**Kick-off: floor-standing table tennis ball launcher**

Clubs and schools ask us for a practice partner that one coach can wheel out, load and leave running. We will sell it from our sports catalogue, at about 3,000 a year. It is a middle-priced product: cost matters, but it must last in club use.

**Play**
- Standard 40 mm balls of 2.7 g, at least 80 in one load.
- Ball speed adjustable from 5 to 25 m/s, and rate from 30 to 85 balls a minute.
- Topspin, backspin, sidespin, mixtures of these, or no spin.
- Automatic side-to-side placement over the full 1,525 mm of a table from 2 m away.
- Aim from 15° below level, for serves, to 35° above, for lobs. The setting must hold against 2 N m.
- At every setting the ball leaves at least 100 mm above a 760 mm table.

**Use**
- The player sets and pauses the machine from 4 m away.
- A cracked ball in the feed must come out without tools.
- One person rolls the machine about and parks it so that it stays put.
- It carries our existing catch net. The net's pole is nominally 22 mm, 21.8 mm at most, and has its own stop collar.

**Limits**
- In use, no more than 600 mm long, 500 mm wide and 1,200 mm high, without the net, loose cords and the player's controls.
- No more than 16 kg with the net.
- 220 V, 50 Hz mains; 108 W for the drives and electronics.
- Indoor use, to IEC 60335-1.

Processes and suppliers are open. Please come back with a layout, the reasons for it, and a plain statement of anything that falls short.

**Design reasoning**

## What the brief asks of the machine

Speed is the hard part. A ball squeezed between two 50 mm wheels touches them over only about 23 mm. To leave at 25 m/s it needs mv²/2s = 0.0027 × 625 / 0.046 = 37 N of drive. The other loads are small: a stack of balls, a light head, and a hand's push, which I take as 20 N on the head or the bowl's edge.

## Where the balls wait, and what throws them

| Choice | Options | Decision |
|---|---|---|
| Store | Hopper over the head, or low bowl with balls pushed up a tube | The tilted head already reaches 1,082 mm. Eighty balls lie 80 mm deep, and a 40 mm feeder takes the hopper past 1,200 mm. Low bowl. |
| Throw | One wheel and a pad, or two wheels | One wheel always spins the ball, and needs a 50 m/s tread for 25 m/s. Two wheels with separate speeds give spin or none. |
| Spin direction | More wheels, or two wheels that roll about the barrel | A third wheel adds a motor and a driver. Rolling the barrel 90° each way covers every direction. |
| Ball way at the tilt joint | Rigid elbow, or close-wound spring | The bend changes from 110° to 50° over the tilt range. A rigid elbow can't follow; a spring can. |

## One ball in, one ball out

Balls drop from the bowl through a neck into a four-pocket wheel, which pushes them round a U-shaped track and up the column. Column and neck are 50 × 3 mm aluminium tube, because its 44 mm bore passes a 40 mm ball.

About 21 balls' height is lifted: 21 × 0.0265 = 0.56 N. If friction raises that to 2 N, the wheel needs 2 × 0.045 = 0.09 N m. A 30 rpm worm gear motor gives 0.5 N m through a 1:1 belt. At 6 to 24 rpm it feeds 24 to 96 balls a minute. The worm holds the queue, and a sprung pawl in the riser stops balls from running back.

The same motor turns a soft paddle through mitre gears, to break arches over the bowl's outlet. An opening at least 43 mm wide, behind a door with two thumb screws, leads to the feed wheel and the low run.

## The head

The wheels stand 37 mm apart, so they squeeze the ball by 3 mm. Their tyres are 5 mm of soft rubber, cured onto nylon cores. At 19,000 rpm the tread runs at π × 0.05 × 317 = 50 m/s, far above need; grip sets the ball's speed, not the motor.

Each wheel drives with 18 N. With a friction of 0.8 it also presses with 23 N, 29 N together. At 10.5 mm of overhang that puts 29 × 10.5 / 3.14 = 97 MPa in the 3.175 mm motor shaft. The peak is higher, so the motors are sunk into their brackets to keep the overhang short.

The 80 mm test finger must stop short of the tyres. A barrel that ended just past the wheels would leave them 14 mm inside the muzzle, so it runs on for 66 mm: 14 + 66 = 80 mm. The guards close up to the barrel and over the spinning nuts. Half guards would leave gaps of 18 mm; these leave 6 mm at most, where the finger's tip enters by 5 mm and the tyre lies 9 mm in.

The guide spring has 2.5 mm wire and a 44 mm bore. At full down-tilt its outer side opens by 46.5 × 1.92 = 89 mm over some 18 coils. Gaps of about 5 mm don't catch a ball.

## Aiming it

| Axis | Needs | Has |
|---|---|---|
| Sweep | 1 kg at 150 mm, and 0.08 kg at 217 mm for the barrel's last 66 mm, to 120°/s in 0.1 s: (0.0225 + 0.0038) × 21 = 0.55 N m | 0.6 N m from a NEMA 17 stepper at 4:1. Friction isn't counted; if a test shows lost steps, the controller must take 0.2 s, which needs 0.28 N m |
| Tilt | 2 N m, and about 0.8 N m for the head's own weight | Rubber washer of 7.2 mm mean radius: 2.8 / (0.8 × 0.0072) = 486 N, or about 1 N m on the M6 knob, whose wide face rubs too |
| Roll | Set by hand | O-ring friction, pins at ±90° |
| Wheels | 0.42 J a ball at 85 a minute: 0.6 W each | 0.011 N m at 1,000 rad/s: 11 W each |

The stepper can't sit on the sweep axis, where the balls pass, and its 0.42 N m would be too little without gears. A pinion of 17 teeth, an idler of 40 and a sector of 68 solve both. The controller sweeps 25° each way; hard stops stand at 30°.

A 20 N push at the tilt pivot bends the column with 20 × 0.682 = 13.6 N m at its peg holes, 3.2 MPa. The ball sets the tube's size, not strength.

Nor may 20 N on the raised head, 1.08 m up, tip the machine. It presses on the floor with 128 N, so every tipping line must lie 20 × 1.08 / 128 = 0.17 m from the centre of mass, which by estimate lies midway between the castors. These stand 201 mm before and behind it, and 198 mm to each side. Swivelled inward they take off 19 mm, and the swung head 5 mm, which leaves 174 mm at the sides. A chassis 1.5 kg lighter, with its front castors 126 mm apart, would leave 0.11 m and tip at 113 × 0.11 / 1.08 = 12 N; weight alone would pass 16 kg before it cured that.

## Materials and processes at 3,000 a year

This volume pays for moulds. Steel sheet parts are laser cut, so they need no blanking tools.

| Pieces | Material | Process |
|---|---|---|
| Chassis | Cast iron | Sand cast, drilled, spot-faced |
| Frame and motor plates, case band, console stand | Steel S235 | Laser cut; bent where needed |
| Covers, track, deck, bowl, sweep housing, shelf, console, knob, trims | ABS | Injection moulded |
| Turret, arms, drum, motor brackets, wheel cores | PA6-GF30 | Injection moulded |
| Feed wheel, pawl, mitre gears, pinion, sector, guide bush | Acetal | Injection moulded |
| Idler; paddle; wheel guards | PA6; TPU; PC | Injection moulded |
| Feed, cross and stirrer shafts | 11SMnPb30 | Turned, drilled |
| Column, neck, rod, barrel | Aluminium 6063-T6 | Cut or turned; all but the rod drilled |
| Wheel hubs | Aluminium 6061-T6 | Turned |
| Net holder | Aluminium A380 | Die cast |
| Tyres | Natural rubber | Cured onto the cores |

Iron puts weight low, under a tall column. Most moulded walls are 2.5 mm, with 0.6° to 1° of draft. Glass-filled nylon carries the head down to the turret; below it, the load passes through the acetal sector into the ABS sweep housing.

Bought units include the motors, supply, braked castors, sintered bushes, belt, guide spring and connectors.

## Power and leads

An enclosed supply gives 24 V and 4.5 A. The wheels run up one at a time, which holds the draw to 4 A. The frame and the steel band each have an earth stud. Four cables climb inside the support rod. The wheel motors' leads hang in loops and plug in under the sweep housing, so one thumb screw and two plugs free the whole head.

## Building and servicing it

1. Close the track round feed wheel, pawl, column and neck; bolt the frame plates through it.
2. Screw the frame to the chassis, fit the supply, and lower the band over the tubes.
3. Add belt, near cover, driver board, deck, rod, bowl, paddle and net holder.
4. Fit the sweep unit, lead its cables down the rod, and close the far cover.
5. Build the head separately, lower it on and plug it in.

The feed motor sits on its own plate and is changed from outside the frame. The paddle pulls off by hand, and then the bowl lifts off.

## Against the brief

| Target | Verdict |
|---|---|
| 80 balls | About 90 in 5 litres, at 56 cm³ each; to be tested |
| 5 to 25 m/s | Motors suffice; grip to be tested. I expect slip above about 30 m/s |
| 30 to 85 a minute | Met: 24 to 96 |
| All spins | Met by layout; amount to be tested |
| 1,525 mm from 2 m | Met: 25° covers it from 1.64 m |
| 15° down, 35° up | Range met: 20° and 40°. Ball flow at full down-tilt, where the bend is tightest, to be tested |
| Hold 2 N m | Met on paper; friction to be tested |
| 100 mm over the table | Met: 114 mm under the ball at full down-tilt |
| Control from 4 m | Met: 5 m cord, with a pause on the start key |
| Clear a ball without tools | Missed: the door reaches the feed wheel's lower side and the start of the low run, but not the rest of the track. Opening and door must run all the way from the neck's mouth to the pawl, so that the column can be emptied by hand too; driver board and belt must make way, and their new places have to be worked out |
| Roll and park | Four braked castors hold it in place. Tipping isn't shown: it takes 128 × 0.174 / 1.08 = 20.6 N sideways on the raised head, only 3% over my 20 N; the centre of mass has to be worked out from the pieces' weights, and the push tested |
| Catch net | Missed for a straight pole: 21.8 mm fits the 22 mm bore, but the sweep housing is in its way 162 mm above the holder. The holder needs a longer arm to one side, clear of the housing and the swinging head; its reach and strength have to be worked out |
| 600 × 500 × 1,200 mm | Met: about 536 × 495 × 1,082 mm, castors swung out and head at its highest |
| 16 kg with net | Not shown: the net isn't drawn, and I need its weight from you. The machine's 128 N is 13.0 kg, so a total of 15.3 kg allows 2.3 kg for net, console and cord, and leaves 0.7 kg for the larger door and the holder's arm; to be checked when they are drawn |
| 220 V, 108 W | Met: 4 A at 24 V is 96 W |
| IEC 60335-1 | To be tested; on paper the test finger stops short of the tyres |
| Last in club use | Not shown: motor brushes, tyres and the motor shafts' fatigue need an endurance run, for which I need a club's yearly hours |
| Middle price | Not costed; pieces, moulds and assembly have to be priced before release |

Weak spots:
- Spun balls may touch the long bore in front of the wheels; how they pass it is to be tested.
- There is no separate emergency stop; the mains switch cuts everything.
- The machine tips at hardly more than the 20 N I allow for a hand, and its centre of mass is an estimate. The 500 mm limit leaves no room for a much wider stance; if 20 N does tip it, castors with a shorter trail must be fitted, farther out.
- The wheels aren't balanced one by one. Their vibration at 19,000 rpm has to be measured; if it is too much for the motors' bearings, balancing must be added.
- The belt has no tensioner; the play of the track's bolts sets it.

I haven't yet drawn the larger door or the holder's arm into the model that follows. Both hold up its release.

design.py (build123d, millimetres) builds the pieces and their assembly, and ends with product, the parts list, where each made piece names the folder of its shop programs. Its other words: bodies: what moves as one, the first standing still; joins: how the copies of a body hold; joints: a tree, each at 0 in the pose drawn; stops: copies that meet at the end of a range; couples: gears, screws, belts and cables; springs: their two ends; cables: drawn only; order: each copy with the way it comes from, and how far; show: about six seconds of the product at work; comes_out: pulls right out; in_place: wound, tied or threaded where it sits; yearly: how many are made in a year; spec: the ratings, loads, sizes and flows of such a product; turn: leaves its place by turning; drives: what moves each axis; tools: tool points with their payload. Part 1 of 5:

FILE: design.py
"""Floor-standing two-wheel table tennis ball launcher.

The column stands on the z axis and the head shoots toward +x. Pieces of the case, the arms and the head
are drawn from the side, with their own z toward the near side (-y).
"""

import functools
import math

from build123d import *


WALL = 2.5
THIN_WALL = 2
DRAFT = 1
FINE_DRAFT = 0.6
CORNER_R = WALL / 2  # inside, where the walls of a moulding meet
THIN_CORNER_R = THIN_WALL / 2
GATE_WEB = 1.5  # closes a cored bore under the sprue, and is drilled out with the gate
SHEET = 2
BEND_R = 2
PILOT = {2.2: 1.75, 2.9: 2.3}  # holes for screws that form their own thread
CLEAR = {2: 2.4, 2.2: 2.5, 2.5: 2.8, 2.9: 3.2, 3: 3.4, 4: 4.5, 5: 5.5, 6: 6.6}

# Ball way, for balls of 40 mm
TUBE_D = 50
TUBE_BORE = 44
TUBE_LEAD_IN = 0.5
TUBE_FOOT = 262
COLUMN_TOP = 866
PEG_Z = 280
PEG_D = 5
NECK_X = 172
NECK_SHOULDER = 364
NECK_TOP = 386
NECK_SPIGOT_D = 47
ROD_X = -92
ROD_D = 18
ROD_BORE = 15
ROD_FOOT = 330
ROD_TOP = 818

# Chassis
CHASSIS_BOTTOM = 61
CHASSIS_TOP = 79
CHASSIS_WALL = 5.5
CHASSIS_DRAFT = 2
CHASSIS_HALF = [(286, 220, 22), (234, 220, 22), (212, 43, 40), (-90, 43, 40), (-116, 220, 22), (-168, 220, 22)]  # corners and their radii
FRONT_CASTOR = (260, 198)  # wide, so that a push on the head doesn't tip the machine
REAR_CASTOR = (-142, 198)
CASTOR_SPOTS = [(x, side * y) for x, y in (FRONT_CASTOR, REAR_CASTOR) for side in (-1, 1)]
CASTOR_TURNS = [-18, 8, 45, 0]
CASTOR_BOSS_D = 22
CHASSIS_RIBS = [(-134, REAR_CASTOR[1]), (20, 41), (110, 41), (252, FRONT_CASTOR[1])]  # place, half length
FOOT_SCREWS = [-112, -15, 200]
FOOT_SCREW_Y = 14
SPOT_FACE = (14, 1)  # under the foot screws' heads: diameter, depth into the wall
FOOT_PAD = (20, 1)  # stock for it: diameter, height
FOOT_SEAT = CHASSIS_TOP - CHASSIS_WALL + SPOT_FACE[1]

# Case
CASE_REAR = -135
CASE_FRONT = 249
CASE_TOP = 298
CASE_REAR_R = 18  # the least radius that the rolls give
CASE_FRONT_R = 50
BAND_HALF = 31
COVER_FACE = 46
COVER_EDGE_R = 9
COVER_GAP = 1
PANEL_FACE = 59
PANEL_TOP = 281
PANEL_BOTTOM = 97
PANEL_SHOULDER = 184
PANEL_EDGE_R = 8
PANEL_DRAFT = 4
LOBE_R = 66
BOSS_FACE = 74
BOSS_R = 46
BOSS_ROOT_R = 57
BOSS_STEP = (41.5, 0.8)  # a raised ring round the dish: radius, height
DISH_R = 37
DISH_DEPTH = 5
CAP_D = 58
CAP_T = 0.8
VENT_CENTRE = (-82, 165)
VENT_PITCH = (21.5, 5)
VENT_COUNT = (3, 20)
VENT_SLOT = (19, 2.2)
LABELS = [(-52, 252, 56, 19), (128, 130, 82, 29)]  # shallow fields for labels: middle, length, height
CREASE = [(30, 100), (66, 134), (104, 100)]
NEAR_POSTS = [(-70, 245), (228, 232), (-15, 93), (212, 91)]
FAR_WELLS = [(-112, 240), (-17, 126), (218, 262)]
WELL_FLOOR = 3.5
FAR_KNOBS = [(220, 183), (106, 114)]  # they hold the jam door
FAR_KNOB_SEAT = 64.5
LIP_TABS = [(-80, CASE_TOP, 90), (60, CASE_TOP, 90), (CASE_REAR, 110, 180), (CASE_REAR, 200, 180), (CASE_FRONT, 120, 0), (CASE_FRONT, 215, 0)]
BAND_FOOT = (-100, 5.5, 24.5)  # bent in from the rear leg, under the far rear foot nut: tip, from, to
BAND_EAR = (231, 94)  # bent in from both edges of the front leg: tip, top
EAR_SCREW = (236, 88)
BEND_RELIEF = (2, 5)  # width, depth

# Frame
PLATE_IN = 25
PLATE_OUT = PLATE_IN + SHEET
PLATE_REAR = -129
PLATE_FRONT = 243
PLATE_TOP = CASE_TOP - SHEET
PLATE_CORNER_R = 44
PLATE_FLANGE = 22
PLATE_TABS = [-52, 84]
PLATE_TAB_W = 22
TAB_SCREW_Y = 14
PLATE_NOTCHES = [(0, 38, 238), (NECK_X, 32, 256)]  # room for the tube sockets: middle, width, bottom
SUPPLY_AT = (-79.5, 152.5)
AIR_WINDOW = (74, 84)
SUPPLY_DOOR = (-29.5, 87.5, 218.5)  # the supply comes out through the far plate, once the console's socket is loose: front, bottom, top
WIRING_WINDOW = (-104, -66, 225, 278)  # in the far plate, over the earth stud and under the rod: rear, front, bottom, top
INLET_Z = 253
SOCKET_AT = (14, 105)
CABLE_HOLES = [(-45, 230), (-53, 256)]
EARTH_AT = (-85, 251)
BAND_EARTH_X = -109
DRIVER_AT = (38, 188)
DRIVER_SIZE = (100, 70)
DRIVER_HOLES = (92, 62)
DRIVER_PLUGS = {"supply": (-44, -2), "upper": (-35, -29), "lower": (-17, -29), "feed": (2, -29), "stepper": (26, -29), "home": (-32, 29), "beam": (-17, 29), "console": (0, 29)}
BEAM_PITCH = 2  # of the beam's socket, JST PH
STANDOFF_L = 8
EAR_STANDOFF_L = BAND_HALF - SHEET - PLATE_IN
BOARD_T = 1.6

# Feeder
DRIVE_AT = (112, 239)
MOTOR_PLATE = (76, 130, 28)  # rear, front, half height
MOTOR_PLATE_SCREWS = [(x, DRIVE_AT[1] + side * 22.5) for x in (86, 120) for side in (-1, 1)]
MOTOR_WINDOW = (82, 142, 14)  # open in front of the plate, where a key reaches the coupling's screw
FEED_AT = (NECK_X, 159)
FEED_R = 60
FEED_T = 4
FEED_POCKETS = 4
POCKET_R = 21
BALL_CIRCLE_R = 45
TRACK_R = 21.5
TRACK_BEND_R = 70
TRACK_TOP = 295
TRACK_SOCKETS = [(0, TUBE_D / 2), (NECK_X, TUBE_D / 2 + 0.1)]  # for the column and the neck: place, radius
TRACK_GAP = 3  # half the width of the rooms for the wheel and the pawl
TRACK_FLANGE = 4.5
CLAMP_BOLTS = [(x, z) for x in (-34, 34) for z in (267, 284)]  # they draw the track's halves onto the column
CLAMP_SLIT = 0.3  # in each half
TRACK_BOLTS = CLAMP_BOLTS + [(138, 276), (206, 272), (226, 105), (0, 112), (85, 146)]
HATCH = (-40, 140, 22)  # the opening over the feed wheel's pockets and the track's low run: first angle, middle of its rear end, half width
DOOR_RIB = 10  # half its width
DOOR_ARM = 16
SHAFT_D = 8
JOURNAL_D = 7.95
SHAFT_END = 47
BUSH_SEAT = 19
BUSH_PRESS = 0.12  # in a moulded seat, where the flange is trapped too
END_PLAY = 0.3
PIN_D = 3
FEED_PIN_Z = 11
HUB_D = 16
COUPLING_D = 14
COUPLING_END = (26, 10)
COUPLING_BORE = 6.02
COUPLING_LEAD_IN = 0.5
COUPLING_DEPTH = 12
COUPLING_SCREW = 19
PULLEY_Y = 31.5
PAWL_AT = (31, 214)
PAWL_TIP = (-18, 11.5)  # from the pivot; a ball that falls back presses the pawl onto its stop
PAWL_T = 4
PAWL_SWING = 36
PAWL_PEG_R = 11
PAWL_RIM_R = PAWL_PEG_R + 4
PAWL_PEG_ANGLE = -60
PAWL_SPRING_Z = PAWL_AT[1] + PAWL_TIP[1]
PAWL_SPRING = (27, 47)
PAWL_SPRING_D = 5
PAWL_WIRE = 0.35
BEAM_AT = (-12, 250)  # off the axis, where light passes between two balls that touch
BEAM_BOSS = 26.5
MITRE_MODULE = 1.5
MITRE_TEETH = 20
MITRE_TOE = 11
MITRE_HUB_END = 22.7
MITRE_PIN = 19

# Deck and bowl
DECK_TOP = 346
DECK_HALF = 29
DECK_SCREW_X = 57
ROD_BOSS_D = 24
ROD_BOSS_TOP = 354
STIRRER_X = DRIVE_AT[0]
STIRRER_BOSS_D = 30
STIRRER_BOSS_TOP = 366
STIRRER_TOP = 450
STIRRER_CLIPS = [293, 302]
CLIP_GROOVE_D = 6  # DIN 6799
PADDLE_Z = 432
PADDLE_H = 20
PADDLE_R = 53  # the fingers sweep over the bowl's throat
FINGER = (3.6, 16, 7)  # thickness, height at the root and at the tip
PADDLE_FLAT = 3.5  # from the shaft's axis
DECK_BUSH_Z = 363
COLLAR_D = 60
COLLAR_H = 17
BOWL_TOP = 539
BOWL_MID = 191
BOWL_HALF = (148, 101)
BOWL_FULLNESS = 3.8
BOWL_NECK_R = 25.8
BOWL_FOOT = NECK_SHOULDER + 1  # the bowl rests on the spigot's top, and its gate stands clear of the shoulder
BOWL_THROAT = 415
BOWL_FLOOR_REAR = 426
BOWL_FLOOR_FRONT = 482
BOWL_CORNER = 36
BOWL_FLARE = 16
RIM_TOP = 542
RIM_BOTTOM = 527
RIM_SKIRT = 5.7
RIM_LIP = 534
RIM_SCREW_Z = 530.5
RIM_SCREW_ANGLES = [0, 90, 180, 270]
HOLDER_Z = 610
HOLDER_H = 29
HOLDER_D = 58
HOLDER_REACH = 41
POLE_D = 22

# Sweep unit
SWEEP = 25  # what the controller uses
SWEEP_STOP = 30
VANE = 12  # half the angle of the sector's vane
PILLAR_TOP = 840.5
COLUMN_PLAY = 0.4
HOUSING_R = 41.5
HOUSING_FLOOR = 801
HOUSING_TOP = 851
HOUSING_BROW = 857
HOUSING_REAR = -116
HOUSING_HALF = 25.5
HOUSING_COLLAR = 790
HOUSING_COLLAR_D = 56
COLLAR_SCREW_Z = 795.5
COLLAR_SCREW_ANGLES = [90, 145, 200]
THRUST_Z = 828
THRUST_T = 1
THRUST_WASHER = (50.5, 58)
HEAD_SOCKETS = [(-50, 15), (-35, 15)]  # for the lower and the upper wheel's lead, behind the collar
HEAD_PLUG_TURNS = [195, 225]
KEEPER_Z = 848.5  # thumb screw that seats on its shoulder; its tip reaches over the sector's rim and keeps the head on
KEEPER_SEAT = 46
KEEPER_PAD = 12
SHELF_REAR = -147
SHELF_STEP = -53
SHELF_FRONT = 10
SHELF_HALF = 34
SHELF_TOP = 864
SHELF_FORK_R = 45
SHELF_DIMPLES = [(-42, 854), (-35.5, 854)]  # in its near side
DIMPLE = (3, 0.8)  # diameter, depth
SKIRT_BOTTOM = 842
SKIRT_FRONT = -41
SKIRT_SCREW = (-47, 846.5)
COVER_TIERS = [(SHELF_REAR, SHELF_STEP, SHELF_HALF, 873), (-140, -55, 30.5, 906), (-119, -56.5, 25.5, 935)]  # rear, front, half width, top
COVER_POSTS = [(-128, -19), (-128, 19)]
COVER_POST_Z = 886
GRILLE = (12, 4.2, 1.6, 910, 930)  # slots, pitch, width, bottom, top
GEAR_MODULE = 1
SECTOR_TEETH = 68
IDLER_TEETH = 40
PINION_TEETH = 17
GEAR_Z = 838
GEAR_TOP = 845.5
BACKLASH = 0.2
MESH_PLAY = 0.15  # added to each centre distance
IDLER_X = -GEAR_MODULE * (SECTOR_TEETH + IDLER_TEETH) / 2 - MESH_PLAY
STEPPER_X = IDLER_X - GEAR_MODULE * (IDLER_TEETH + PINION_TEETH) / 2 - MESH_PLAY
IDLER_PIN = (5, 45, 805)  # diameter, length, foot
IDLER_FOOT = 832
FLAG_R = 33.6  # the flag hangs from the sector, so that the sweep's zero is the head's in any mesh
FLAG_Z = 834.3
FLAG_ANGLE = 33
HOME_ANGLE = 265
HOME_Z = 829.5
HOME_HALF = 4.6
HOME_SCREW_Y = 9.5
SLEEVE_R = 33
SECTOR_SCREW_R = 30
SECTOR_SCREW_ANGLES = [0, 55, 115, 245, 305]
TURRET_R = 52
TURRET_BOTTOM = 859
TURRET_SEAM = 867
TURRET_TOP = 881
TURRET_SCREW_R = 42.5
TURRET_SCREW_ANGLES = [20, 160, 200, 340]
CAP_COLLAR_R = 40
CAP_COLLAR_TOP = 890
GUIDE_BUSH = (856, 876, 54)  # foot, top, diameter
GUIDE_FLANGE = (31.5, 2)  # radius, thickness
GUIDE_ROOT_R = 0.8  # in the bush's corners, which the turret's lead-in and the column's chamfer clear
GUIDE_FOOT = 868
GUIDE_D = 49
GUIDE_WIRE = 2.5
GUIDE_COILS = 32.4
GUIDE_START = 30  # the angle at which the wire begins
GUIDE_SCREW_ANGLES = [120, 240, 360]  # their flat ends reach past the wire's middle, between the first two coils
GUIDE_SCREW = (2.2, 8)  # diameter, length
GUIDE_SCREW_SEAT = 30.5
GUIDE_BOSS_TOP = 877
GUIDE_GAP = 2.25  # wound in after the first coil, for the screws
GUIDE_OPEN = (2, 3.8)  # the last coils are wound open, for the drum's thread: turns, pitch
GUIDE_EAR = (41, 6)  # tip, half width
GUIDE_TOOTH = (2.2, 0.8, 1.2)  # the drum's thread: how far it reaches in between the coils, width at its crest and at its root
GUIDE_LEAD = 2  # the slant of that thread and of the rib that carries it
GUIDE_SWAY = 7  # room in the turret's cap for the spring to lean forward

# Arms and tilt
PIVOT = (80, 962)
TILT = 18
TILT_RANGE = (-20, 40)  # down for serves and backspin, up for lobs
ARM_IN = 33
ARM_OUT = 43
ARM_FOOT = (-29, 25)
ARM_KNEE = (69, 943)
ARM_EYE_R = 22.5
ARM_SOLE = 3.5
ARM_RIBS = [(20, 905), (42, 927)]
ARM_SCREWS = [-12, 14]
ARM_SCREW_Y = 36.9
TILT_PEG = (14, 18, 20)  # inner and outer radius, half angle
TRIM = [(-27, 882.5, 1), (15, 882.5, 1), (47, 948, 5)]
TRIM_CROWN = [(-17, 885, 1), (7, 885, 1), (36, 936, 1.5)]
TRIM_H = 3.5
KNOB_D = 48
KNOB_H = 19
KNOB_FLOOR = 3
KNOB_SEAT = 6.5  # under the bolt's head
KNOB_RIBS = 12
KNOB_FACE_D = 42
KNOB_FACE_T = 1
FRICTION_D = 20
PIVOT_NUT_H = 5.2

# Head: x runs along the barrel from the tilt pivot
BARREL_DROP = 10
DRUM_R = 40
DRUM_REAR = -24
DRUM_FRONT = 30
DRUM_FLAT = 32
DRUM_MOUTHS = (GUIDE_D + 0.3, TUBE_D + 0.3)  # for the guide spring and the barrel
DRUM_BEARING = 4.4
DRUM_RIB = (5.4, 8)
DRUM_SCREWS = [(4, -32), (4, 32), (19, -33.5), (19, 33.5)]
GUIDE_END = -12.5
BARREL_REAR = 2
BARREL_REAR_D = 49
MUZZLE = 170  # the tyres lie 80 mm inside, out of a finger's reach
GROOVE_D = 47
ROLL = 90
ROLL_PINS = [13, 20.5]
ROLL_PIN = (4, 6)
ROLL_PIN_HOLE = 3.97
ROLL_COLLAR = (30.3, 43, 70)  # rear, front, diameter
TICK_DEPTH = 0.5
WINDOW = (53, 98, 11, 17.2)  # rear, front, reach toward the motor and toward the wheel's nut
WINDOW_R = 4
WHEEL_X = 77
WHEEL_D = 50
WHEEL_W = 18
WHEEL_GAP = 37
WHEEL_Y = (WHEEL_D + WHEEL_GAP) / 2
TYRE_T = 5
CORE_WEB = -6  # the core's outer face
CORE_BOSS = (13, -8, 2)  # diameter, outer face, seat of the hub
CORE_SOCKET = 3  # depth of the hexagon that holds the hub and drives the wheel
HUB_COLLAR = (8, 10)  # across its flats, back
HUB_SPIGOT = 6
HUB_FIT = 0.01  # off the spigot, in the core's reamed bore
HUB_END = -16
HUB_RELIEF = 1.6
HUB_BORE = 3.15  # a 1/8 inch reamer, 0.025 under, for a press fit on the motor's shaft
HUB_LEAD_IN = 0.3
BRACKET_IN = 13
BRACKET_OUT = 20
BRACKET_R = 32.5
BRACKET_BLOCK = (47, 97, 11, 32)  # rear, front, half height, face
BRACKET_SCREWS = [58, 86]
BRACKET_SEAT = 28
MOTOR_FACE = 12.5  # sunk toward the wheel, for a short overhang
MOTOR_COVER_R = 24
MOTOR_COVER_END = 63
MOTOR_COVER_SCREW_R = 18.2
MOTOR_POST_TOP = 58.5
LEAD_D = 3
LEAD_Z = 56
LEAD_ANGLE = 225
GUARD_END = -20  # beyond the nut
GUARD_EDGE = [(-27.5, -4), (-17.5, -21)]  # seen along the barrel: clear of the ball retainer, and close to the barrel beyond the guard's floor
GUARD_WALL = 1.5
GUARD_EDGE_DRAFT = 3  # the mould's halves shut on each other along its open side
GUARD_SCREW_R = 29
GUARD_SCREW_ANGLES = [192, 270, 348]
RETAINER = (6, 0.2, 32.5, 53.3)  # width, thickness, rear, knee
RETAINER_BENDS = [(-62, 10), (90, 3)]  # the nose that holds the ball, and its lip: angle, length
RETAINER_BEND_R = 0.8
RETAINER_SCREW_X = 36

# Console
CONSOLE = (150, 105, 28)
CONSOLE_SEAM = 12
CONSOLE_AT = (28, -190)
CONSOLE_TURN = 57
CONSOLE_LEAN = 33
CONSOLE_HEEL = 1.6  # where the rounded lower edge meets the floor
CONSOLE_SCREWS = [(x, y) for x in (-69, 69) for y in (6, 99)]
OVERLAY = (136, 89, 0.3)
OVERLAY_Y = 54.5
KEY_D = 6.5
KEY_PLAY = 0.3
LAMP_D = 3
KEY_TOP = 29.3
KEY_PITCH = 10.8
SPOT_KEYS = [(k * KEY_PITCH, 32) for k in range(-5, 6)]
LAMPS = [(x, 23) for x, _ in SPOT_KEYS]
DISPLAY_AT = (-30, 85)
DISPLAY_SIZE = (34, 15, 7)
ROUND_KEYS = SPOT_KEYS + [(DISPLAY_AT[0] + k * 11.5, 70) for k in (-1, 0, 1)] + [(x, y) for x in (10, 47) for y in (62, 75, 88)]
BAR_KEYS = [(-36, 45), (0, 45), (36, 45), (DISPLAY_AT[0], 59)]
BAR_KEY = (14, 7)
KEY_BOARD = (128, 84, 19)  # length, height, underside
KEY_BOARD_SCREWS = [(x, y) for x in (-59, 59) for y in (17.5, 54.5, 91.5)] + [(-12, 54.5)]
SWITCH_H = 2.5
CORD_HOLE = (56, 80)
CORD_SOCKET = (28, 82)  # under the key board
STAND = (40, 1.5, 40, 74)  # width, thickness, lower end, leg
STAND_SCREWS = [(-12, 49), (12, 49)]

# Bought parts
CLINCH = {3: (4.2, 6.3, 1.5), 4: (5.4, 7.9, 2), 6: (8.7, 11, 4)}  # self-clinching nuts: shank, body, height
STANDOFF_D = {3: 4.2, 4: 7.1}
INSERT = {2: (3, 3), 3: (4, 4), 5: (6, 6)}  # heat-set inserts: diameter, length
SHAFT_COLLAR = (10, 6)  # DIN 705 A5
SOCKET_THREAD = 12  # GX12, four pins
JACK_THREAD = 8  # DC barrel socket 5.5 x 2.1
JACK_FLANGE = (10, 2)  # diameter, height
JACK_L = 13  # behind the flange, with its tags
JACK_PLUG = (5.5, 9.5, 9, 20)  # barrel's diameter and length, body's diameter, reach of its elbow

CASTOR_D = 50  # wheel diameter
CASTOR_W = 48  # width over both wheels
CASTOR_WW = 16.5  # width of one wheel
CASTOR_H = 61  # height from the floor to the face that seats on the product
CASTOR_OFF = 19  # axle's distance from the swivel axis
CASTOR_SEAT = 3  # thickness of the plate or collar
CASTOR_RACE = 0  # height of the ball race under the plate, 0 for a stem
CASTOR_STEM = 8  # stem diameter, 0 for a plate
CASTOR_STEML = 15  # stem length above the collar, 0 for a plate
CASTOR_PITCH = 1.25  # thread pitch, 0 for a plain stem or a plate
CASTOR_PLATE = 0  # side of the square plate, 0 for a stem
CASTOR_HX = 0  # spacing of the plate's holes, both ways
CASTOR_HOLE = 0  # screw holes in the plate
CASTOR_PIN = 8  # diameter of the swivel pin
CASTOR_BRAKE = 1  # 1 with a lever that locks the wheels, 0 without

FEED_MOTOR_BOX_L = 46  # gearbox length
FEED_MOTOR_BOX_W = 32  # gearbox width
FEED_MOTOR_BOX_H = 25  # gearbox height
FEED_MOTOR_END = 14.5  # from the shaft to the gearbox's far end
FEED_MOTOR_MOTOR = 24.4  # motor diameter
FEED_MOTOR_MOTOR_L = 31  # motor length
FEED_MOTOR_SHAFT = 6  # output shaft's diameter
FEED_MOTOR_OUT = 14  # shaft beyond the mounting face
FEED_MOTOR_FLAT = 5.5  # shaft across its flat
FEED_MOTOR_FLAT_L = 11  # length of the flat
FEED_MOTOR_BACK = 0  # shaft beyond the other side (0 = one shaft end)
FEED_MOTOR_BOSS = 10  # diameter of the bush round the shaft
FEED_MOTOR_BOSS_H = 0.8  # height of that bush
FEED_MOTOR_HX = 33  # fixing holes, along the gearbox
FEED_MOTOR_HY = 18  # fixing holes, across
FEED_MOTOR_SCREW = 3  # fixing thread, metric coarse
FEED_MOTOR_DEEP = 5  # depth of the thread

STEPPER_S = 42.3  # side of the square flange
STEPPER_L = 40  # body length behind the flange's face
STEPPER_P = 31  # pitch of the four screw holes
STEPPER_HOLE = 3  # screw hole: thread's diameter (NEMA 8 to 17, tapped) or through hole (23, 34)
STEPPER_DEEP = 4.5  # depth of the screw hole
STEPPER_PILOT = 22  # centring boss's diameter
STEPPER_PH = 2  # centring boss's height
STEPPER_D = 5  # shaft diameter
STEPPER_SL = 24  # shaft's length from the flange's face
STEPPER_FLAT = 4.5  # from the flat, or the keyway's floor, to the shaft's far side; equal to D if round
STEPPER_CUT = 5  # width of the flat or keyway
STEPPER_CL = 15  # length of the flat or keyway from the shaft's end
STEPPER_FRONT = 8  # front end cap's thickness
STEPPER_REAR = 9  # rear end cap's thickness
STEPPER_CH = 4.5  # chamfer of the four corners
STEPPER_HEAD = 0  # room cut in the corners for screw heads, radius; 0 if the holes are tapped
STEPPER_WIRE = 1.2  # lead's outer diameter

WHEEL_MOTOR_D = 27.7  # can diameter
WHEEL_MOTOR_FLATS = []  # thickness over the can's flats; none if it is round
WHEEL_MOTOR_BODY = 37.8  # length of the can and its end cap
WHEEL_MOTOR_CAP = 5.5  # length of the end cap
WHEEL_MOTOR_TABS = 5  # length of the terminals behind it
WHEEL_MOTOR_SHAFT = 3.175  # shaft diameter, round
WHEEL_MOTOR_SHAFT_L = 13  # shaft's end from the front
WHEEL_MOTOR_BOSS = 10  # boss round the shaft, diameter
WHEEL_MOTOR_BOSS_H = 2  # boss height
WHEEL_MOTOR_SCREWS = [-8, 8]  # threads in the front from the middle, along x; none if it is clamped
WHEEL_MOTOR_THREAD = 2.5  # their thread
WHEEL_MOTOR_VENTS = []  # cooling windows in the can, height; none if closed

SUPPLY_L = 129  # length
SUPPLY_W = 97  # width
SUPPLY_H = 30  # height
SUPPLY_HOLES = [[-52.5, -38.5], [-52.5, 38.5], [52.5, -38.5], [52.5, 38.5]]  # threaded holes in the base, x and y
SUPPLY_THREAD = 3  # their thread
SUPPLY_SCREW_IN = 2  # how deep a screw may enter the base
SUPPLY_ENDS = 7  # screw terminals
SUPPLY_PITCH = 9.5  # terminals, centre to centre
SUPPLY_STEP = 17  # length of the terminals' end
SUPPLY_VENTS = [12, 10]  # ventilation holes along and across
SUPPLY_VENT_X = -8.5  # middle of the ventilation holes
SUPPLY_FAN = []  # fan diameter; none if it cools by itself

INLET_W = 50  # overall width
INLET_H = 51.5  # overall height
INLET_CORE = 31  # width of the flange without its screw lugs
INLET_T = 3  # flange thickness
INLET_CUT_W = 27.5  # cut-out width
INLET_CUT_H = 47.5  # cut-out height
INLET_CUT_R = 2  # largest corner radius of the cut-out
INLET_SCREWS = [-20, 20]  # screws from the middle, along x; none if it snaps in
INLET_SCREW = 3.4  # screw hole, countersunk for M3
INLET_CLIPS = []  # sides with a snap, -1 and 1; none if it is screwed
INLET_PANEL = 5  # panel thickness (snap-in: exact, screwed: the most)
INLET_INLET_Y = -13.5  # middle of the inlet from the middle of the cut-out
INLET_FUSE_Y = [0.3]  # middle of the fuse drawer; none without a fuse
INLET_SWITCH_Y = 14  # middle of the switch
INLET_TILT = 9  # the rocker's tilt to either side
INLET_BEHIND = 24  # depth of the body behind the panel's outside
INLET_TAB = 4.8  # tab width, 0.8 thick
INLET_TAB_L = 8  # tab length

BELT_PITCH = 2  # tooth pitch
BELT_W = 6  # belt width
BELT_TEETH = 140  # teeth in the whole loop
BELT_BACK = 0.376  # back of the belt, outside the pitch line
BELT_PLD = 0.254  # land between the teeth, inside the pitch line
BELT_TOOTH = [[0.216, 0.706], [0.481, 0.471], [0.68, 0]]  # half a tooth's outline: along the belt from its middle, depth below the land
BELT_N1 = 40  # teeth of pulley 1
BELT_N2 = 40  # teeth of pulley 2
BELT_C = math.dist(DRIVE_AT, FEED_AT)  # distance between the pulleys' axes
BELT_GAP = 0  # gap between the ends of an open belt, in the lower run; 0 for an endless belt

PULLEY_TEETH = 40  # teeth
PULLEY_OD = 24.96  # diameter over the teeth
PULLEY_DEPTH = 0.75  # groove depth
PULLEY_TOP = 1.3  # groove width at the mouth
PULLEY_BOT = 1.12  # groove width at the bottom
PULLEY_ROUND = 0.5  # groove corner radius
PULLEY_FACE = 7  # width between the flanges
PULLEY_FD = 28  # flange diameter
PULLEY_FT = 1  # flange thickness
PULLEY_HUB = 18  # hub diameter
PULLEY_HUBL = 7  # hub length
PULLEY_L = 16  # length overall
PULLEY_BORE = 8  # bore, H8
PULLEY_KEYW = 0  # keyway width, 0 if none
PULLEY_KEYH = 0  # keyway depth in the hub, 0 if none
PULLEY_SCREW = 4  # set screw thread
PULLEY_SCREWL = 4  # set screw length
PULLEY_SOCKET = 2  # hexagon key across flats

BUSH_BORE = 8  # shaft diameter
BUSH_OD = 12  # outside diameter
BUSH_L = 8  # length in all, flange included
BUSH_FLANGE = 16  # flange diameter
BUSH_T = 2  # flange thickness
BUSH_CH = 0.4  # chamfers

GROMMET_HOLE = 16  # hole in the panel
GROMMET_T = 2  # panel thickness
GROMMET_BORE = 12  # bore, for the cable
GROMMET_OD = 21  # flange diameter
GROMMET_F = 2  # flange thickness, each side
GROMMET_H = 6  # height over all
GROMMET_SKIN = 0  # skin that closes the bore at the outer face, 0 if open

CORD_GRIP_HOLE = 10  # panel hole, diameter
CORD_GRIP_FLATS = 9  # panel hole, across its two flats
CORD_GRIP_PANEL = 2  # thickest panel; the thinnest is 0.8
CORD_GRIP_HEAD = 13  # head, largest width
CORD_GRIP_HEAD_T = 5.6  # head stands out from the panel
CORD_GRIP_LENGTH = 14  # length in all
CORD_GRIP_CORD_W = 5  # cord width
CORD_GRIP_CORD_H = 5  # cord height; equal to the width if round

TIE_BUNDLE = LEAD_D
TIE_W = 2.5  # strap width
TIE_T = 1  # strap thickness
TIE_HEAD_L = 5  # head length, along the strap
TIE_HEAD_W = 4.7  # width over all, across the head or its screw eye
TIE_HEAD_H = 3.6  # head height, outward from the bundle
TIE_HOLE = 0  # screw hole in the eye, 0 without one
TIE_EYE_T = 0  # thickness of the eye, 0 without one

SPRING_PIN_D = 3  # nominal diameter: that of the drilled hole
SPRING_PIN_L = 16  # length
SPRING_PIN_WALL = 0.6  # wall thickness
SPRING_PIN_CHAMFER = 0.6  # length of the tapered ends
SPRING_PIN_SLOT = 0.36  # slot width, fitted

EARTH_TAG_HOLE = 4.3  # hole in the ring
EARTH_TAG_RING = 8  # ring's outside diameter
EARTH_TAG_T = 0.75  # ring thickness
EARTH_TAG_NECK = 7  # from the stud's axis to the sleeve
EARTH_TAG_BARREL = (3.3, 4.8)  # diameter, length
EARTH_SLEEVE = (4.3, 10)  # diameter, length
EARTH_NUT_H = 3.2  # the nut that fixes the stud

LOW = (Align.CENTER, Align.CENTER, Align.MIN)
HIGH = (Align.CENTER, Align.CENTER, Align.MAX)
CUT = Mode.SUBTRACT


def lean(height, draft=DRAFT):
    return abs(height) * math.tan(math.radians(draft))


def polar(radius, angle, centre=(0, 0)):
    return centre[0] + radius * math.cos(math.radians(angle)), centre[1] + radius * math.sin(math.radians(angle))


def grid(centre, size):
    return [(centre[0] + i * size[0] / 2, centre[1] + j * size[1] / 2) for i in (-1, 1) for j in (-1, 1)]


def outline(corners):
    """A face through corners (x, y) or (x, y, radius)."""
    with BuildSketch() as sketch:
        Polygon(*[corner[:2] for corner in corners], align=None)
        for x, y, *radius in corners:
            if radius and radius[0]:
                fillet(sketch.vertices().sort_by_distance((x, y, 0))[0], radius[0])
    return sketch.face()


def oblong(x0, x1, y0, y1, radius=0):
    return outline([(x0, y0, radius), (x1, y0, radius), (x1, y1, radius), (x0, y1, radius)])


def inset(face, amount):
    return Face(face.outer_wire().offset_2d(-amount, kind=Kind.INTERSECTION)) if amount else face


def prism(face, z0, z1, draft=0):
    """The face raised from z0 to z1; with draft it narrows on the way."""
    solid = Solid.extrude(face.moved(Location((0, 0, z0))), (0, 0, z1 - z0))
    sides = [side for side in solid.faces() if abs(side.normal_at().Z) < 0.01]
    return solid.draft(sides, Plane((0, 0, z0), z_dir=(0, 0, z1 - z0)), draft) if draft else solid


def raise_outline(face, z0, z1, draft=DRAFT, mode=Mode.ADD):
    add(prism(face, z0, z1, draft), mode=mode)


def rounded_prism(face, z0, z1, draft, radius):
    """A prism whose end at z1 has rounded edges."""
    solid = prism(face, z0, z1, draft)
    return solid.fillet(radius, solid.faces().sort_by(Axis.Z)[-1 if z1 > z0 else 0].edges())


def posts(spots, root, tip, d, draft=FINE_DRAFT, mode=Mode.ADD):
    """Round posts or cores of diameter d at the tip, thicker toward the root."""
    plane = Plane((0, 0, root), x_dir=(1, 0, 0), z_dir=(0, 0, tip - root))
    height = abs(tip - root)
    post = Solid.make_cone(d / 2 + lean(height, draft), d / 2, height, plane) if draft else Solid.make_cylinder(d / 2, height, plane)
    with Locations(*spots):
        add(post, mode=mode)


def holes(spots, z0, z1, d):
    posts(spots, z0, z1, d, 0, CUT)


def pilots(spots, mouth, end, size):
    """Cored holes for screws that form their own thread; they have the pilot's size at half depth."""
    posts(spots, mouth, end, PILOT[size] - lean(end - mouth, FINE_DRAFT), mode=CUT)


def drilled(at, along, d, depth, core=None):
    """A drilled hole from a point; a plain one ends flat, a tapped one in its core hole with the drill's cone."""
    plane = Plane(at, z_dir=along)
    add(Solid.make_cylinder(d / 2, depth, plane), mode=CUT)
    if core:
        add(Solid.make_cylinder(core[0] / 2, core[1], plane), mode=CUT)
        add(Solid.make_cone(core[0] / 2, 0, 0.3 * core[0], plane.offset(core[1])), mode=CUT)


def with_holes(blank, side_holes):
    with BuildPart() as piece:
        add(blank)
        for hole in side_holes:
            drilled(*hole)
    return piece.part


def pin_hole(z, d=HUB_D):
    """The hole for a cross pin through a hub or shaft of diameter d."""
    return (-d / 2, 0, z), (1, 0, 0), PIN_D, d + 2


def turned(corners, centre=(0, 0)):
    """A solid of revolution about an upright axis, from corners (radius, z) or (radius, z, corner radius)."""
    return Solid.revolve(Plane.XZ * outline(corners), 360, Axis.Z).moved(Location(centre))


def footed_post(spot, root, tip, d, draft=FINE_DRAFT):
    """A round post of diameter d at the tip, which runs into the wall at its root with a fillet."""
    foot, buried = d / 2 + lean(tip - root, draft), root - math.copysign(0.5, tip - root)
    toe = foot + CORNER_R + 0.1
    return turned([(0, buried), (toe, buried), (toe, root), (foot, root, CORNER_R), (d / 2, tip), (0, tip)], spot)


def footed_prism(face, root, tip):
    """A rib or wall that runs into the wall at its root with a fillet."""
    rib = prism(face, root, tip, FINE_DRAFT).fuse(prism(inset(face, -CORNER_R), root, root - math.copysign(0.5, tip - root)))
    ledge = next(side for side in rib.faces() if side.inner_wires())
    return rib.solid().fillet(THIN_CORNER_R, ledge.inner_wires()[0].edges())


def countersink(bore, mouth, size):
    """The lead-in at the upper mouth of a bore."""
    return turned([(0, mouth), (0, mouth - size - bore / 2), (bore / 2 + size, mouth)])


def sector(r0, r1, a0, a1, centre=(0, 0)):
    with BuildSketch() as sketch:
        with BuildLine():
            ThreePointArc(*[polar(r1, a, centre) for a in (a0, (a0 + a1) / 2, a1)])
            ThreePointArc(*[polar(r0, a, centre) for a in (a0, (a0 + a1) / 2, a1)])
            for a in (a0, a1):
                Line(polar(r0, a, centre), polar(r1, a, centre))
        make_face()
    return sketch.face()


def disc(d, centre=(0, 0)):
    return Face(Wire.make_circle(d / 2)).moved(Location(centre))


def hexagon(flats, centre=(0, 0), turn=0):
    return outline([polar(flats / math.sqrt(3), turn + 60 * k, centre) for k in range(6)])


def tangent_point(point, centre, radius, side):
    dx, dy = point[0] - centre[0], point[1] - centre[1]
    return polar(radius, math.degrees(math.atan2(dy, dx) + side * math.acos(radius / math.hypot(dx, dy))), centre)


def other_hand(piece):
    with BuildPart() as mirrored:
        add(piece)
        mirror(about=Plane.XY, mode=Mode.REPLACE)
    return mirrored.part


def flank(module, teeth, steps=4):
    """Radius and half angle of an involute tooth of 20 degrees, from root to tip."""
    pitch = module * teeth / 2
    base, root, tip = pitch * math.cos(math.radians(20)), pitch - 1.25 * module, pitch + module
    involute = lambda r: math.tan(math.acos(base / r)) - math.acos(base / r)
    half = (math.pi * module - BACKLASH * module) / 4 / pitch + involute(pitch)
    start = max(base, root)
    points = [(r, math.degrees(half - involute(r))) for r in (start + (tip - start) * k / steps for k in range(steps + 1))]
    return ([(root, points[0][1])] if root < start - 0.05 else []) + points


def gear_face(teeth, angles=None):
    """Spur teeth at the given angles, all round if none are given; a sector closes through the axis."""
    side = flank(GEAR_MODULE, teeth, 2)
    whole = angles is None
    angles = [360 * k / teeth for k in range(teeth)] if whole else angles
    with BuildSketch() as sketch:
        with BuildLine():
            ends = []
            for angle in angles:
                rise, fall = ([polar(r, angle + way * half) for r, half in side] for way in (-1, 1))
                for points in (rise, fall):
                    ThreePointArc(*points[-3:])
                    if len(points) > 3:
                        Line(*points[:2])
                Line(rise[-1], fall[-1])
                ends += [rise[0], fall[0]]
            ends += [ends[0]] if whole else [(0, 0), (0, 0), ends[0]]
            for start, end in zip(ends[1::2], ends[2::2]):
                Line(start, end)
        make_face()
    return sketch.face()


# Chassis and frame


def chassis_outline():
    return outline(CHASSIS_HALF + [(x, -y, r) for x, y, r in reversed(CHASSIS_HALF)])


def foot_screw_spots():
    return [(x, side * FOOT_SCREW_Y) for x in FOOT_SCREWS for side in (-1, 1)]


def chassis_casting():
    roof = CHASSIS_TOP - CHASSIS_WALL
    with BuildPart() as pocket:
        raise_outline(inset(chassis_outline(), CHASSIS_WALL + 0.5), CHASSIS_BOTTOM, roof, CHASSIS_DRAFT)
        fillet(pocket.faces().sort_by(Axis.Z)[-1].edges(), 3)
    with BuildPart() as casting:
        for z in (CHASSIS_BOTTOM, CHASSIS_TOP):
            raise_outline(chassis_outline(), roof, z, CHASSIS_DRAFT)
        fillet(casting.faces().sort_by(Axis.Z)[-1].edges(), 4)
        add(pocket.part, mode=CUT)
        for x, half in CHASSIS_RIBS:
            raise_outline(oblong(x - 3, x + 3, -half, half), roof + 1, CHASSIS_BOTTOM + 2, CHASSIS_DRAFT)
        posts(CASTOR_SPOTS, roof + 1, CHASSIS_BOTTOM, CASTOR_BOSS_D, CHASSIS_DRAFT)
        posts(foot_screw_spots(), roof + 1, roof - FOOT_PAD[1], FOOT_PAD[0], CHASSIS_DRAFT)
    return casting.part


def make_chassis():
    with BuildPart() as chassis:
        add(chassis_casting())
        holes(foot_screw_spots(), CHASSIS_BOTTOM, CHASSIS_TOP, CLEAR[6])
        holes(foot_screw_spots(), CHASSIS_BOTTOM, FOOT_SEAT, SPOT_FACE[0])
        holes(CASTOR_SPOTS, CHASSIS_BOTTOM, CHASSIS_TOP, CASTOR_STEM)  # tapped right through for the 15 mm stems
    return chassis.part


def case_outline(gap=0, bottom=CHASSIS_TOP):
    return outline([(CASE_REAR + gap, bottom), (CASE_FRONT - gap, bottom), (CASE_FRONT - gap, CASE_TOP - gap, CASE_FRONT_R - gap), (CASE_REAR + gap, CASE_TOP - gap, CASE_REAR_R - gap)])


def band_holes():
    """Holes in the band's top: x, y, diameter."""
    return [(0, 0, TUBE_D + 0.6), (NECK_X, 0, TUBE_D + 0.6), (ROD_X, 0, GROMMET_HOLE), (STIRRER_X, 0, BUSH_OD), (DECK_SCREW_X, 0, PILOT[2.9]), (BAND_EARTH_X, 0, CLEAR[4])] + [(x, side * TAB_SCREW_Y, CLEAR[4]) for x in PLATE_TABS for side in (-1, 1)]


def angle_section(corner, x_end, y_end):
    """The section of a square bend in sheet, from its outer corner to the ends of both legs."""
    x, y = corner
    inner_x, inner_y = x + math.copysign(SHEET, x_end - x), y + math.copysign(SHEET, y_end - y)
    corners = [(x, y, BEND_R + SHEET), (x_end, y), (x_end, inner_y), (inner_x, inner_y, BEND_R), (inner_x, y_end), (x, y_end)]
    return outline(corners if (x_end - x) * (y_end - y) > 0 else corners[::-1])


def make_case_band():
    with BuildPart() as band:
        extrude(Plane.XZ * case_outline(), BAND_HALF, both=True)
        extrude(Plane.XZ * case_outline(SHEET, CHASSIS_TOP - 1), BAND_HALF, both=True, mode=CUT)
        for x, y, d in band_holes():
            holes([(x, y)], PLATE_TOP, CASE_TOP, d)
        tip, y0, y1 = BAND_FOOT  # both legs are screwed down at their lower ends
        (ear, top), (slot, depth) = BAND_EAR, BEND_RELIEF
        raise_outline(oblong(CASE_REAR, CASE_REAR + SHEET, y0 - slot, y1 + slot), CHASSIS_TOP, CHASSIS_TOP + depth, 0, CUT)
        extrude(Plane.XZ.offset(-y0) * angle_section((CASE_REAR, CHASSIS_TOP), tip, CHASSIS_TOP + depth), y1 - y0, dir=(0, 1, 0))
        holes([(FOOT_SCREWS[0], FOOT_SCREW_Y)], CHASSIS_TOP, CHASSIS_TOP + SHEET, CLINCH[6][0])
        for side in (-1, 1):
            edge, root = side * BAND_HALF, side * (BAND_HALF - depth)
            raise_outline(oblong(CASE_FRONT - SHEET, CASE_FRONT, *sorted((edge, root))), CHASSIS_TOP, top + slot, 0, CUT)
            raise_outline(angle_section((CASE_FRONT, edge), ear, root), CHASSIS_TOP, top, 0)
            drilled((EAR_SCREW[0], edge, EAR_SCREW[1]), (0, -side, 0), CLEAR[3], SHEET)
        with BuildSketch(Plane.YZ.offset(CASE_REAR)):  # mains inlet and console socket
            with Locations((0, INLET_Z)):
                RectangleRounded(INLET_CUT_W, INLET_CUT_H, INLET_CUT_R)
            with Locations(*[(y, INLET_Z) for y in INLET_SCREWS]):
                Circle(CLINCH[3][0] / 2)
            with Locations(SOCKET_AT):
                Circle(SOCKET_THREAD / 2 + 0.1)
        extrude(amount=SHEET, mode=CUT)
    return band.part


def plate_face():
    """The flat middle of a frame plate, between its bends."""
    low, high = CHASSIS_TOP + SHEET + BEND_R, PLATE_TOP - SHEET - BEND_R
    shoulder = high - SHEET
    with BuildSketch() as face:
        add(outline([(PLATE_REAR, low), (PLATE_FRONT, low), (PLATE_FRONT, shoulder, PLATE_CORNER_R), (PLATE_REAR, shoulder, 12)]))
        for x in PLATE_TABS:
            add(oblong(x - PLATE_TAB_W / 2, x + PLATE_TAB_W / 2, shoulder - 1, high))
        for x, width, bottom in PLATE_NOTCHES:
            add(oblong(x - width / 2, x + width / 2, bottom, CASE_TOP, 4), mode=CUT)
    return face.face()


def plate_feet(side):
    """Where the foot flange of the near (1) or far (-1) plate begins, and its screws; the far one leaves the rear screw to the band's foot."""
    return (PLATE_REAR, FOOT_SCREWS) if side > 0 else (BAND_FOOT[0] + 2, FOOT_SCREWS[1:])


def plate_blank(side):
    reach, (heel, screws) = PLATE_OUT - PLATE_FLANGE, plate_feet(side)
    with BuildPart() as plate:
        raise_outline(plate_face(), PLATE_IN, PLATE_OUT, 0)
        for x0, x1, edge, way in [(heel, PLATE_FRONT, CHASSIS_TOP, 1)] + [(x - PLATE_TAB_W / 2, x + PLATE_TAB_W / 2, PLATE_TOP, -1) for x in PLATE_TABS]:
            inner, tangent = edge + way * SHEET, edge + way * (SHEET + BEND_R)
            with BuildSketch(Plane.YZ.offset(x0)):
                add(outline([(edge, reach), (inner, reach), (inner, PLATE_IN, BEND_R), (tangent + way, PLATE_IN), (tangent + way, PLATE_OUT), (edge, PLATE_OUT, BEND_R + SHEET)]))
            extrude(amount=x1 - x0, dir=(1, 0, 0))
        for x in screws:
            drilled((x, CHASSIS_TOP, FOOT_SCREW_Y), (0, 1, 0), CLINCH[6][0], SHEET)
        for x in PLATE_TABS:
            drilled((x, PLATE_TOP, TAB_SCREW_Y), (0, -1, 0), CLINCH[4][0], SHEET)
    return plate.part


def feed_motor_screws():
    return grid((DRIVE_AT[0] + FEED_MOTOR_END - FEED_MOTOR_BOX_L / 2, DRIVE_AT[1]), (FEED_MOTOR_HX, FEED_MOTOR_HY))


def supply_screws():
    return [(SUPPLY_AT[0] + y, SUPPLY_AT[1] + x) for x, y in SUPPLY_HOLES]


def near_plate_holes():
    """Spots and diameter."""
    return [(TRACK_BOLTS + [EARTH_AT], CLEAR[4]), ([FEED_AT], SHAFT_D + 2), (MOTOR_PLATE_SCREWS, CLINCH[4][0]), (supply_screws(), CLEAR[3]), (NEAR_POSTS, CLEAR[2.9]), ([EAR_SCREW], STANDOFF_D[3]), (CABLE_HOLES[:1], GROMMET_HOLE)]


def far_plate_holes():
    return [(TRACK_BOLTS, CLEAR[4]), (FAR_WELLS + FAR_KNOBS, STANDOFF_D[4]), ([FEED_AT], SHAFT_D + 2), ([DRIVE_AT], BUSH_OD), (NEAR_POSTS, 9), (grid(DRIVER_AT, DRIVER_HOLES) + [EAR_SCREW], STANDOFF_D[3]), (CABLE_HOLES, GROMMET_HOLE)]


def about_drive(rear, front, half):
    return oblong(rear, front, DRIVE_AT[1] - half, DRIVE_AT[1] + half, 4)


def near_plate_windows():
    x, z = SUPPLY_AT[0], VENT_CENTRE[1]
    return [oblong(x - AIR_WINDOW[0] / 2, x + AIR_WINDOW[0] / 2, z - AIR_WINDOW[1] / 2 + 6, z + AIR_WINDOW[1] / 2 - 12, 6), about_drive(*MOTOR_WINDOW)]


def hatch_outline(half):
    """Follows the balls from the feed wheel's front round its underside into the track's low run."""
    (angle, rear, _), level = HATCH, FEED_AT[1] - BALL_CIRCLE_R
    arc = lambda r: [polar(r, a, FEED_AT) for a in (angle, (angle - 90) / 2, -90)]
    outer, inner = arc(BALL_CIRCLE_R + half), arc(BALL_CIRCLE_R - half)
    with BuildSketch() as sketch:
        with BuildLine():
            for points, y in ((outer, level - half), (inner, level + half)):
                ThreePointArc(*points)
                Line(points[-1], (rear, y))
            ThreePointArc((rear, level - half), (rear - half, level), (rear, level + half))
            ThreePointArc(outer[0], polar(half, angle + 90, polar(BALL_CIRCLE_R, angle, FEED_AT)), inner[0])
        make_face()
    return sketch.face()


def far_plate_windows():
    (front, bottom, top), (heel, _) = SUPPLY_DOOR, plate_feet(-1)
    door = outline([(CASE_REAR, CHASSIS_TOP), (heel, CHASSIS_TOP), (heel, bottom), (front, bottom, 2), (front, top, 2), (CASE_REAR, top)])
    return [door, oblong(*WIRING_WINDOW, 6), hatch_outline(HATCH[2])]


def make_near_plate():
    with BuildPart() as plate:
        add(plate_blank(1))
        for spots, d in near_plate_holes():
            holes(spots, PLATE_IN, PLATE_OUT, d)
        for window in near_plate_windows():
            raise_outline(window, PLATE_IN, PLATE_OUT, 0, CUT)
    return plate.part


def make_far_plate():
    with BuildPart() as plate:
        add(other_hand(plate_blank(-1)))
        for spots, d in far_plate_holes():
            holes(spots, -PLATE_OUT, -PLATE_IN, d)
        for window in far_plate_windows():
            raise_outline(window, -PLATE_OUT, -PLATE_IN, 0, CUT)
    return plate.part


def make_motor_plate():
    """Carries the feed motor, so that it is changed from outside the frame."""
    with BuildPart() as plate:
        raise_outline(about_drive(*MOTOR_PLATE), 0, SHEET, 0)
        for spots, d in (([DRIVE_AT], FEED_MOTOR_BOSS + 0.5), (feed_motor_screws(), CLEAR[3]), (MOTOR_PLATE_SCREWS, CLEAR[4])):
            holes(spots, 0, SHEET, d)
    return plate.part

# Side covers


def panel_outline(gap):
    rear, shoulder = CASE_REAR + 3.5, (PANEL_SHOULDER, PANEL_TOP)
    lobe = (FEED_AT[0], PANEL_BOTTOM + LOBE_R)
    touch = tangent_point(shoulder, lobe, LOBE_R, -1)
    with BuildSketch() as sketch:
        with BuildLine():
            Polyline((lobe[0], PANEL_BOTTOM), (rear, PANEL_BOTTOM), (rear, PANEL_TOP), shoulder, touch)
            ThreePointArc(touch, polar(LOBE_R, -30, lobe), (lobe[0], PANEL_BOTTOM))
        make_face()
        for corner, radius in (((rear, PANEL_BOTTOM), 13), ((rear, PANEL_TOP), 13), (shoulder, 18)):
            fillet(sketch.vertices().sort_by_distance((*corner, 0))[0], radius)
    return inset(sketch.face(), gap)


@functools.cache
def cover_form(gap=0):
    """The cover's outside, or with a gap the room inside it."""
    floor = CHASSIS_TOP + COVER_GAP + gap
    with BuildPart() as tray:
        raise_outline(case_outline(gap, 0), BAND_HALF, COVER_FACE - gap)
        fillet(tray.faces().sort_by(Axis.Z)[-1].edges(), COVER_EDGE_R - gap)
        split(bisect_by=Plane((0, floor, BAND_HALF), z_dir=(0, 1, -lean(1))))
        if gap == WALL:
            fillet(tray.faces().sort_by(Axis.Y)[0].edges().sort_by(Axis.Z)[1:], CORNER_R)
    with BuildPart() as panel:
        raise_outline(panel_outline(gap), COVER_FACE - COVER_EDGE_R - 2, PANEL_FACE - gap, PANEL_DRAFT)
        fillet(panel.faces().sort_by(Axis.Z)[-1].edges(), PANEL_EDGE_R - gap)
    root, dish, face = COVER_FACE - COVER_EDGE_R, BOSS_FACE - DISH_DEPTH - gap, BOSS_FACE - gap
    ring, step = BOSS_STEP
    brow = [(BOSS_R + 1 - gap, face - step, 3.5 - gap), (ring + step / 2 - gap / 2, face - step), (ring - gap / 2, face)]
    boss = turned([(0, root), (BOSS_ROOT_R - gap, root), *brow, (DISH_R + gap / 2, face, 3.5 - gap), (CAP_D / 2 + 1 + gap / 2, dish), (0, dish)], DRIVE_AT)
    with BuildPart() as form:
        add(tray.part)
        for raised in (panel.part, boss):
            add(raised)
            if not gap:
                fillet(form.edges(Select.NEW), CORNER_R)
    return form.part


def cover_shell(form, room, labels):
    with BuildPart() as cover:
        add(form)
        add(room, mode=CUT)
        for x, y, turn in LIP_TABS:  # tabs that reach under the band
            with Locations(Location((x, y), turn)):
                raise_outline(oblong(-SHEET - 2.4, -SHEET, -8, 8), COVER_FACE - COVER_EDGE_R + 5.3, BAND_HALF, 0.6)
                raise_outline(oblong(-SHEET - 2.2, -SHEET - 0.4, -7.8, 7.8), BAND_HALF, BAND_HALF - 3, 0)
        with Locations(VENT_CENTRE):
            with GridLocations(*VENT_PITCH, *VENT_COUNT):
                raise_outline(oblong(-VENT_SLOT[0] / 2, VENT_SLOT[0] / 2, -VENT_SLOT[1] / 2, VENT_SLOT[1] / 2), PANEL_FACE, PANEL_FACE - WALL, 0, CUT)
        for x, y, length, height in labels:
            raise_outline(oblong(x - length / 2, x + length / 2, y - height / 2, y + height / 2, 1), PANEL_FACE, PANEL_FACE - 0.4, 0, CUT)
        with BuildSketch(Plane((0, CREASE[1][1], PANEL_FACE), x_dir=(1, 0, 0), z_dir=(0, -lean(1, 2.5), 1))):  # shallow facet at the panel's foot
            add(outline([(x, y - CREASE[1][1]) for x, y in CREASE]))
        extrude(amount=3, mode=CUT)
        holes([DRIVE_AT], BOSS_FACE - DISH_DEPTH - 0.3, BOSS_FACE, CAP_D + 0.4)
    return cover.part


def cover_roof(x, y):
    """Height of the cover's inner face over a spot."""
    return PANEL_FACE - WALL if panel_outline(6).is_inside((x, y, 0)) else COVER_FACE - WALL


def make_near_cover():
    with BuildPart() as cover:
        add(cover_shell(cover_form(), cover_form(WALL), LABELS))
        for spot in NEAR_POSTS:
            posts([spot], cover_roof(*spot) + 0.8, PLATE_OUT, 6)
            pilots([spot], PLATE_OUT, PLATE_OUT + 14, 2.9)
    return cover.part


def make_far_cover():
    """A sleeve leads through it to the track's hatch"""
    seat, sleeve, end = PLATE_IN + STANDOFF_L, hatch_outline(HATCH[2] + WALL), PLATE_OUT + END_PLAY
    with BuildPart() as form:
        add(cover_form())
        raise_outline(inset(sleeve, 0.3), COVER_FACE - WALL, PANEL_FACE, FINE_DRAFT)
        fillet(form.edges(Select.NEW).filter_by_position(Axis.Z, COVER_FACE - 0.1, COVER_FACE + 0.1), CORNER_R)
    with BuildPart() as room:
        add(cover_form(WALL))
        raise_outline(sleeve, PANEL_FACE, end, FINE_DRAFT, CUT)
        fillet(room.edges(Select.NEW).filter_by_position(Axis.Z, BAND_HALF + 1, PANEL_FACE), CORNER_R)
    with BuildPart() as nose:
        raise_outline(sleeve, PANEL_FACE, end, FINE_DRAFT)
        split(bisect_by=Plane.XY.offset(BAND_HALF), keep=Keep.BOTTOM)
    with BuildPart() as cover:
        add([cover_shell(form.part, room.part, LABELS[:1]), nose.part])
        raise_outline(hatch_outline(HATCH[2]), PANEL_FACE, end, FINE_DRAFT, CUT)
        for spot in FAR_WELLS:
            add(footed_post(spot, cover_roof(*spot), seat, 13))
            posts([spot], PANEL_FACE, seat + WELL_FLOOR, 9, mode=CUT)
        posts(FAR_KNOBS, PANEL_FACE - 1, seat, 9)
        posts(FAR_WELLS + FAR_KNOBS, PANEL_FACE, seat, CLEAR[4], mode=CUT)
    return other_hand(cover.part)


def make_jam_door():
    """Comes off with two thumb screws, so that a dented or broken ball is taken out by hand; its rib is the track's far wall"""
    top, end = PANEL_FACE + WALL, polar(BALL_CIRCLE_R, HATCH[0], FEED_AT)
    with BuildSketch() as lid:
        add(hatch_outline(HATCH[2] + THIN_WALL))
        for knob, root in zip(FAR_KNOBS, (end, (HATCH[1], FAR_KNOBS[1][1]))):
            SlotCenterPoint((Vector(knob) + Vector(root)) / 2, knob, DOOR_ARM)
    with BuildPart() as door:
        raise_outline(lid.face(), PANEL_FACE, top)
        posts(FAR_KNOBS, top, FAR_KNOB_SEAT, 9)
        for half, depth in ((HATCH[2] - END_PLAY, PANEL_FACE - 3), (DOOR_RIB, TRACK_R - 4)):  # the lip that finds the sleeve, and the rib
            raise_outline(hatch_outline(half), PANEL_FACE, depth, FINE_DRAFT)
            add(prism(hatch_outline(half - THIN_WALL), PANEL_FACE, depth, -FINE_DRAFT), mode=CUT)
        floors = door.faces().filter_by(Plane.XY).filter_by_position(Axis.Z, PANEL_FACE - 0.1, PANEL_FACE + 0.1)
        fillet(floors.sort_by(lambda face: face.outer_wire().length)[:-1].edges(), THIN_CORNER_R)
        add(track_way(0), mode=CUT)
        holes(FAR_KNOBS, PANEL_FACE, FAR_KNOB_SEAT, CLEAR[4])
    return other_hand(door.part)


def make_cover_cap():
    with BuildPart() as cap:
        Cylinder(CAP_D / 2, CAP_T, align=LOW)
    return cap.part


# Feeder


def track_way(wall):
    """The ball way from the neck round the feed wheel to the column, grown by a wall."""
    radius, level = TRACK_R + wall, FEED_AT[1] - BALL_CIRCLE_R
    pocket = (FEED_AT[0], FEED_AT[1] + BALL_CIRCLE_R)
    with BuildPart() as way:
        with BuildLine() as path:
            ThreePointArc(pocket, polar(BALL_CIRCLE_R, 0, FEED_AT), (FEED_AT[0], level))
            Line((FEED_AT[0], level), (TRACK_BEND_R, level))
            RadiusArc((TRACK_BEND_R, level), (0, level + TRACK_BEND_R), TRACK_BEND_R)
            Line((0, level + TRACK_BEND_R), (0, TUBE_FOOT + 1))
        with BuildSketch(Plane((*pocket, 0), x_dir=(0, 0, -1), z_dir=(1, 0, 0))):
            Circle(radius)
        sweep(path=path.wire())
        inlet = TUBE_BORE / 2 + wall
        with BuildSketch():
            add(outline([(pocket[0], pocket[1] - inlet - 0.01), (pocket[0] + inlet, pocket[1] - inlet - 0.01, inlet - 1), (pocket[0] + inlet, TUBE_FOOT + 1), (pocket[0], TUBE_FOOT + 1)]))
        revolve(axis=Axis((*pocket, 0), (0, 1, 0)))
    return way.part


def track_socket(x, radius, bottom, top):
    """A tube socket, with end faces that lean for draft."""
    with BuildPart() as socket:
        add(Solid.make_cylinder(radius, top - bottom + 2, Plane((x, bottom - 1, 0), x_dir=(0, 0, -1), z_dir=(0, 1, 0))))
        raise_outline(oblong(x - 40, x + 40, bottom, top), 0, 40, FINE_DRAFT, Mode.INTERSECT)
    return socket.part
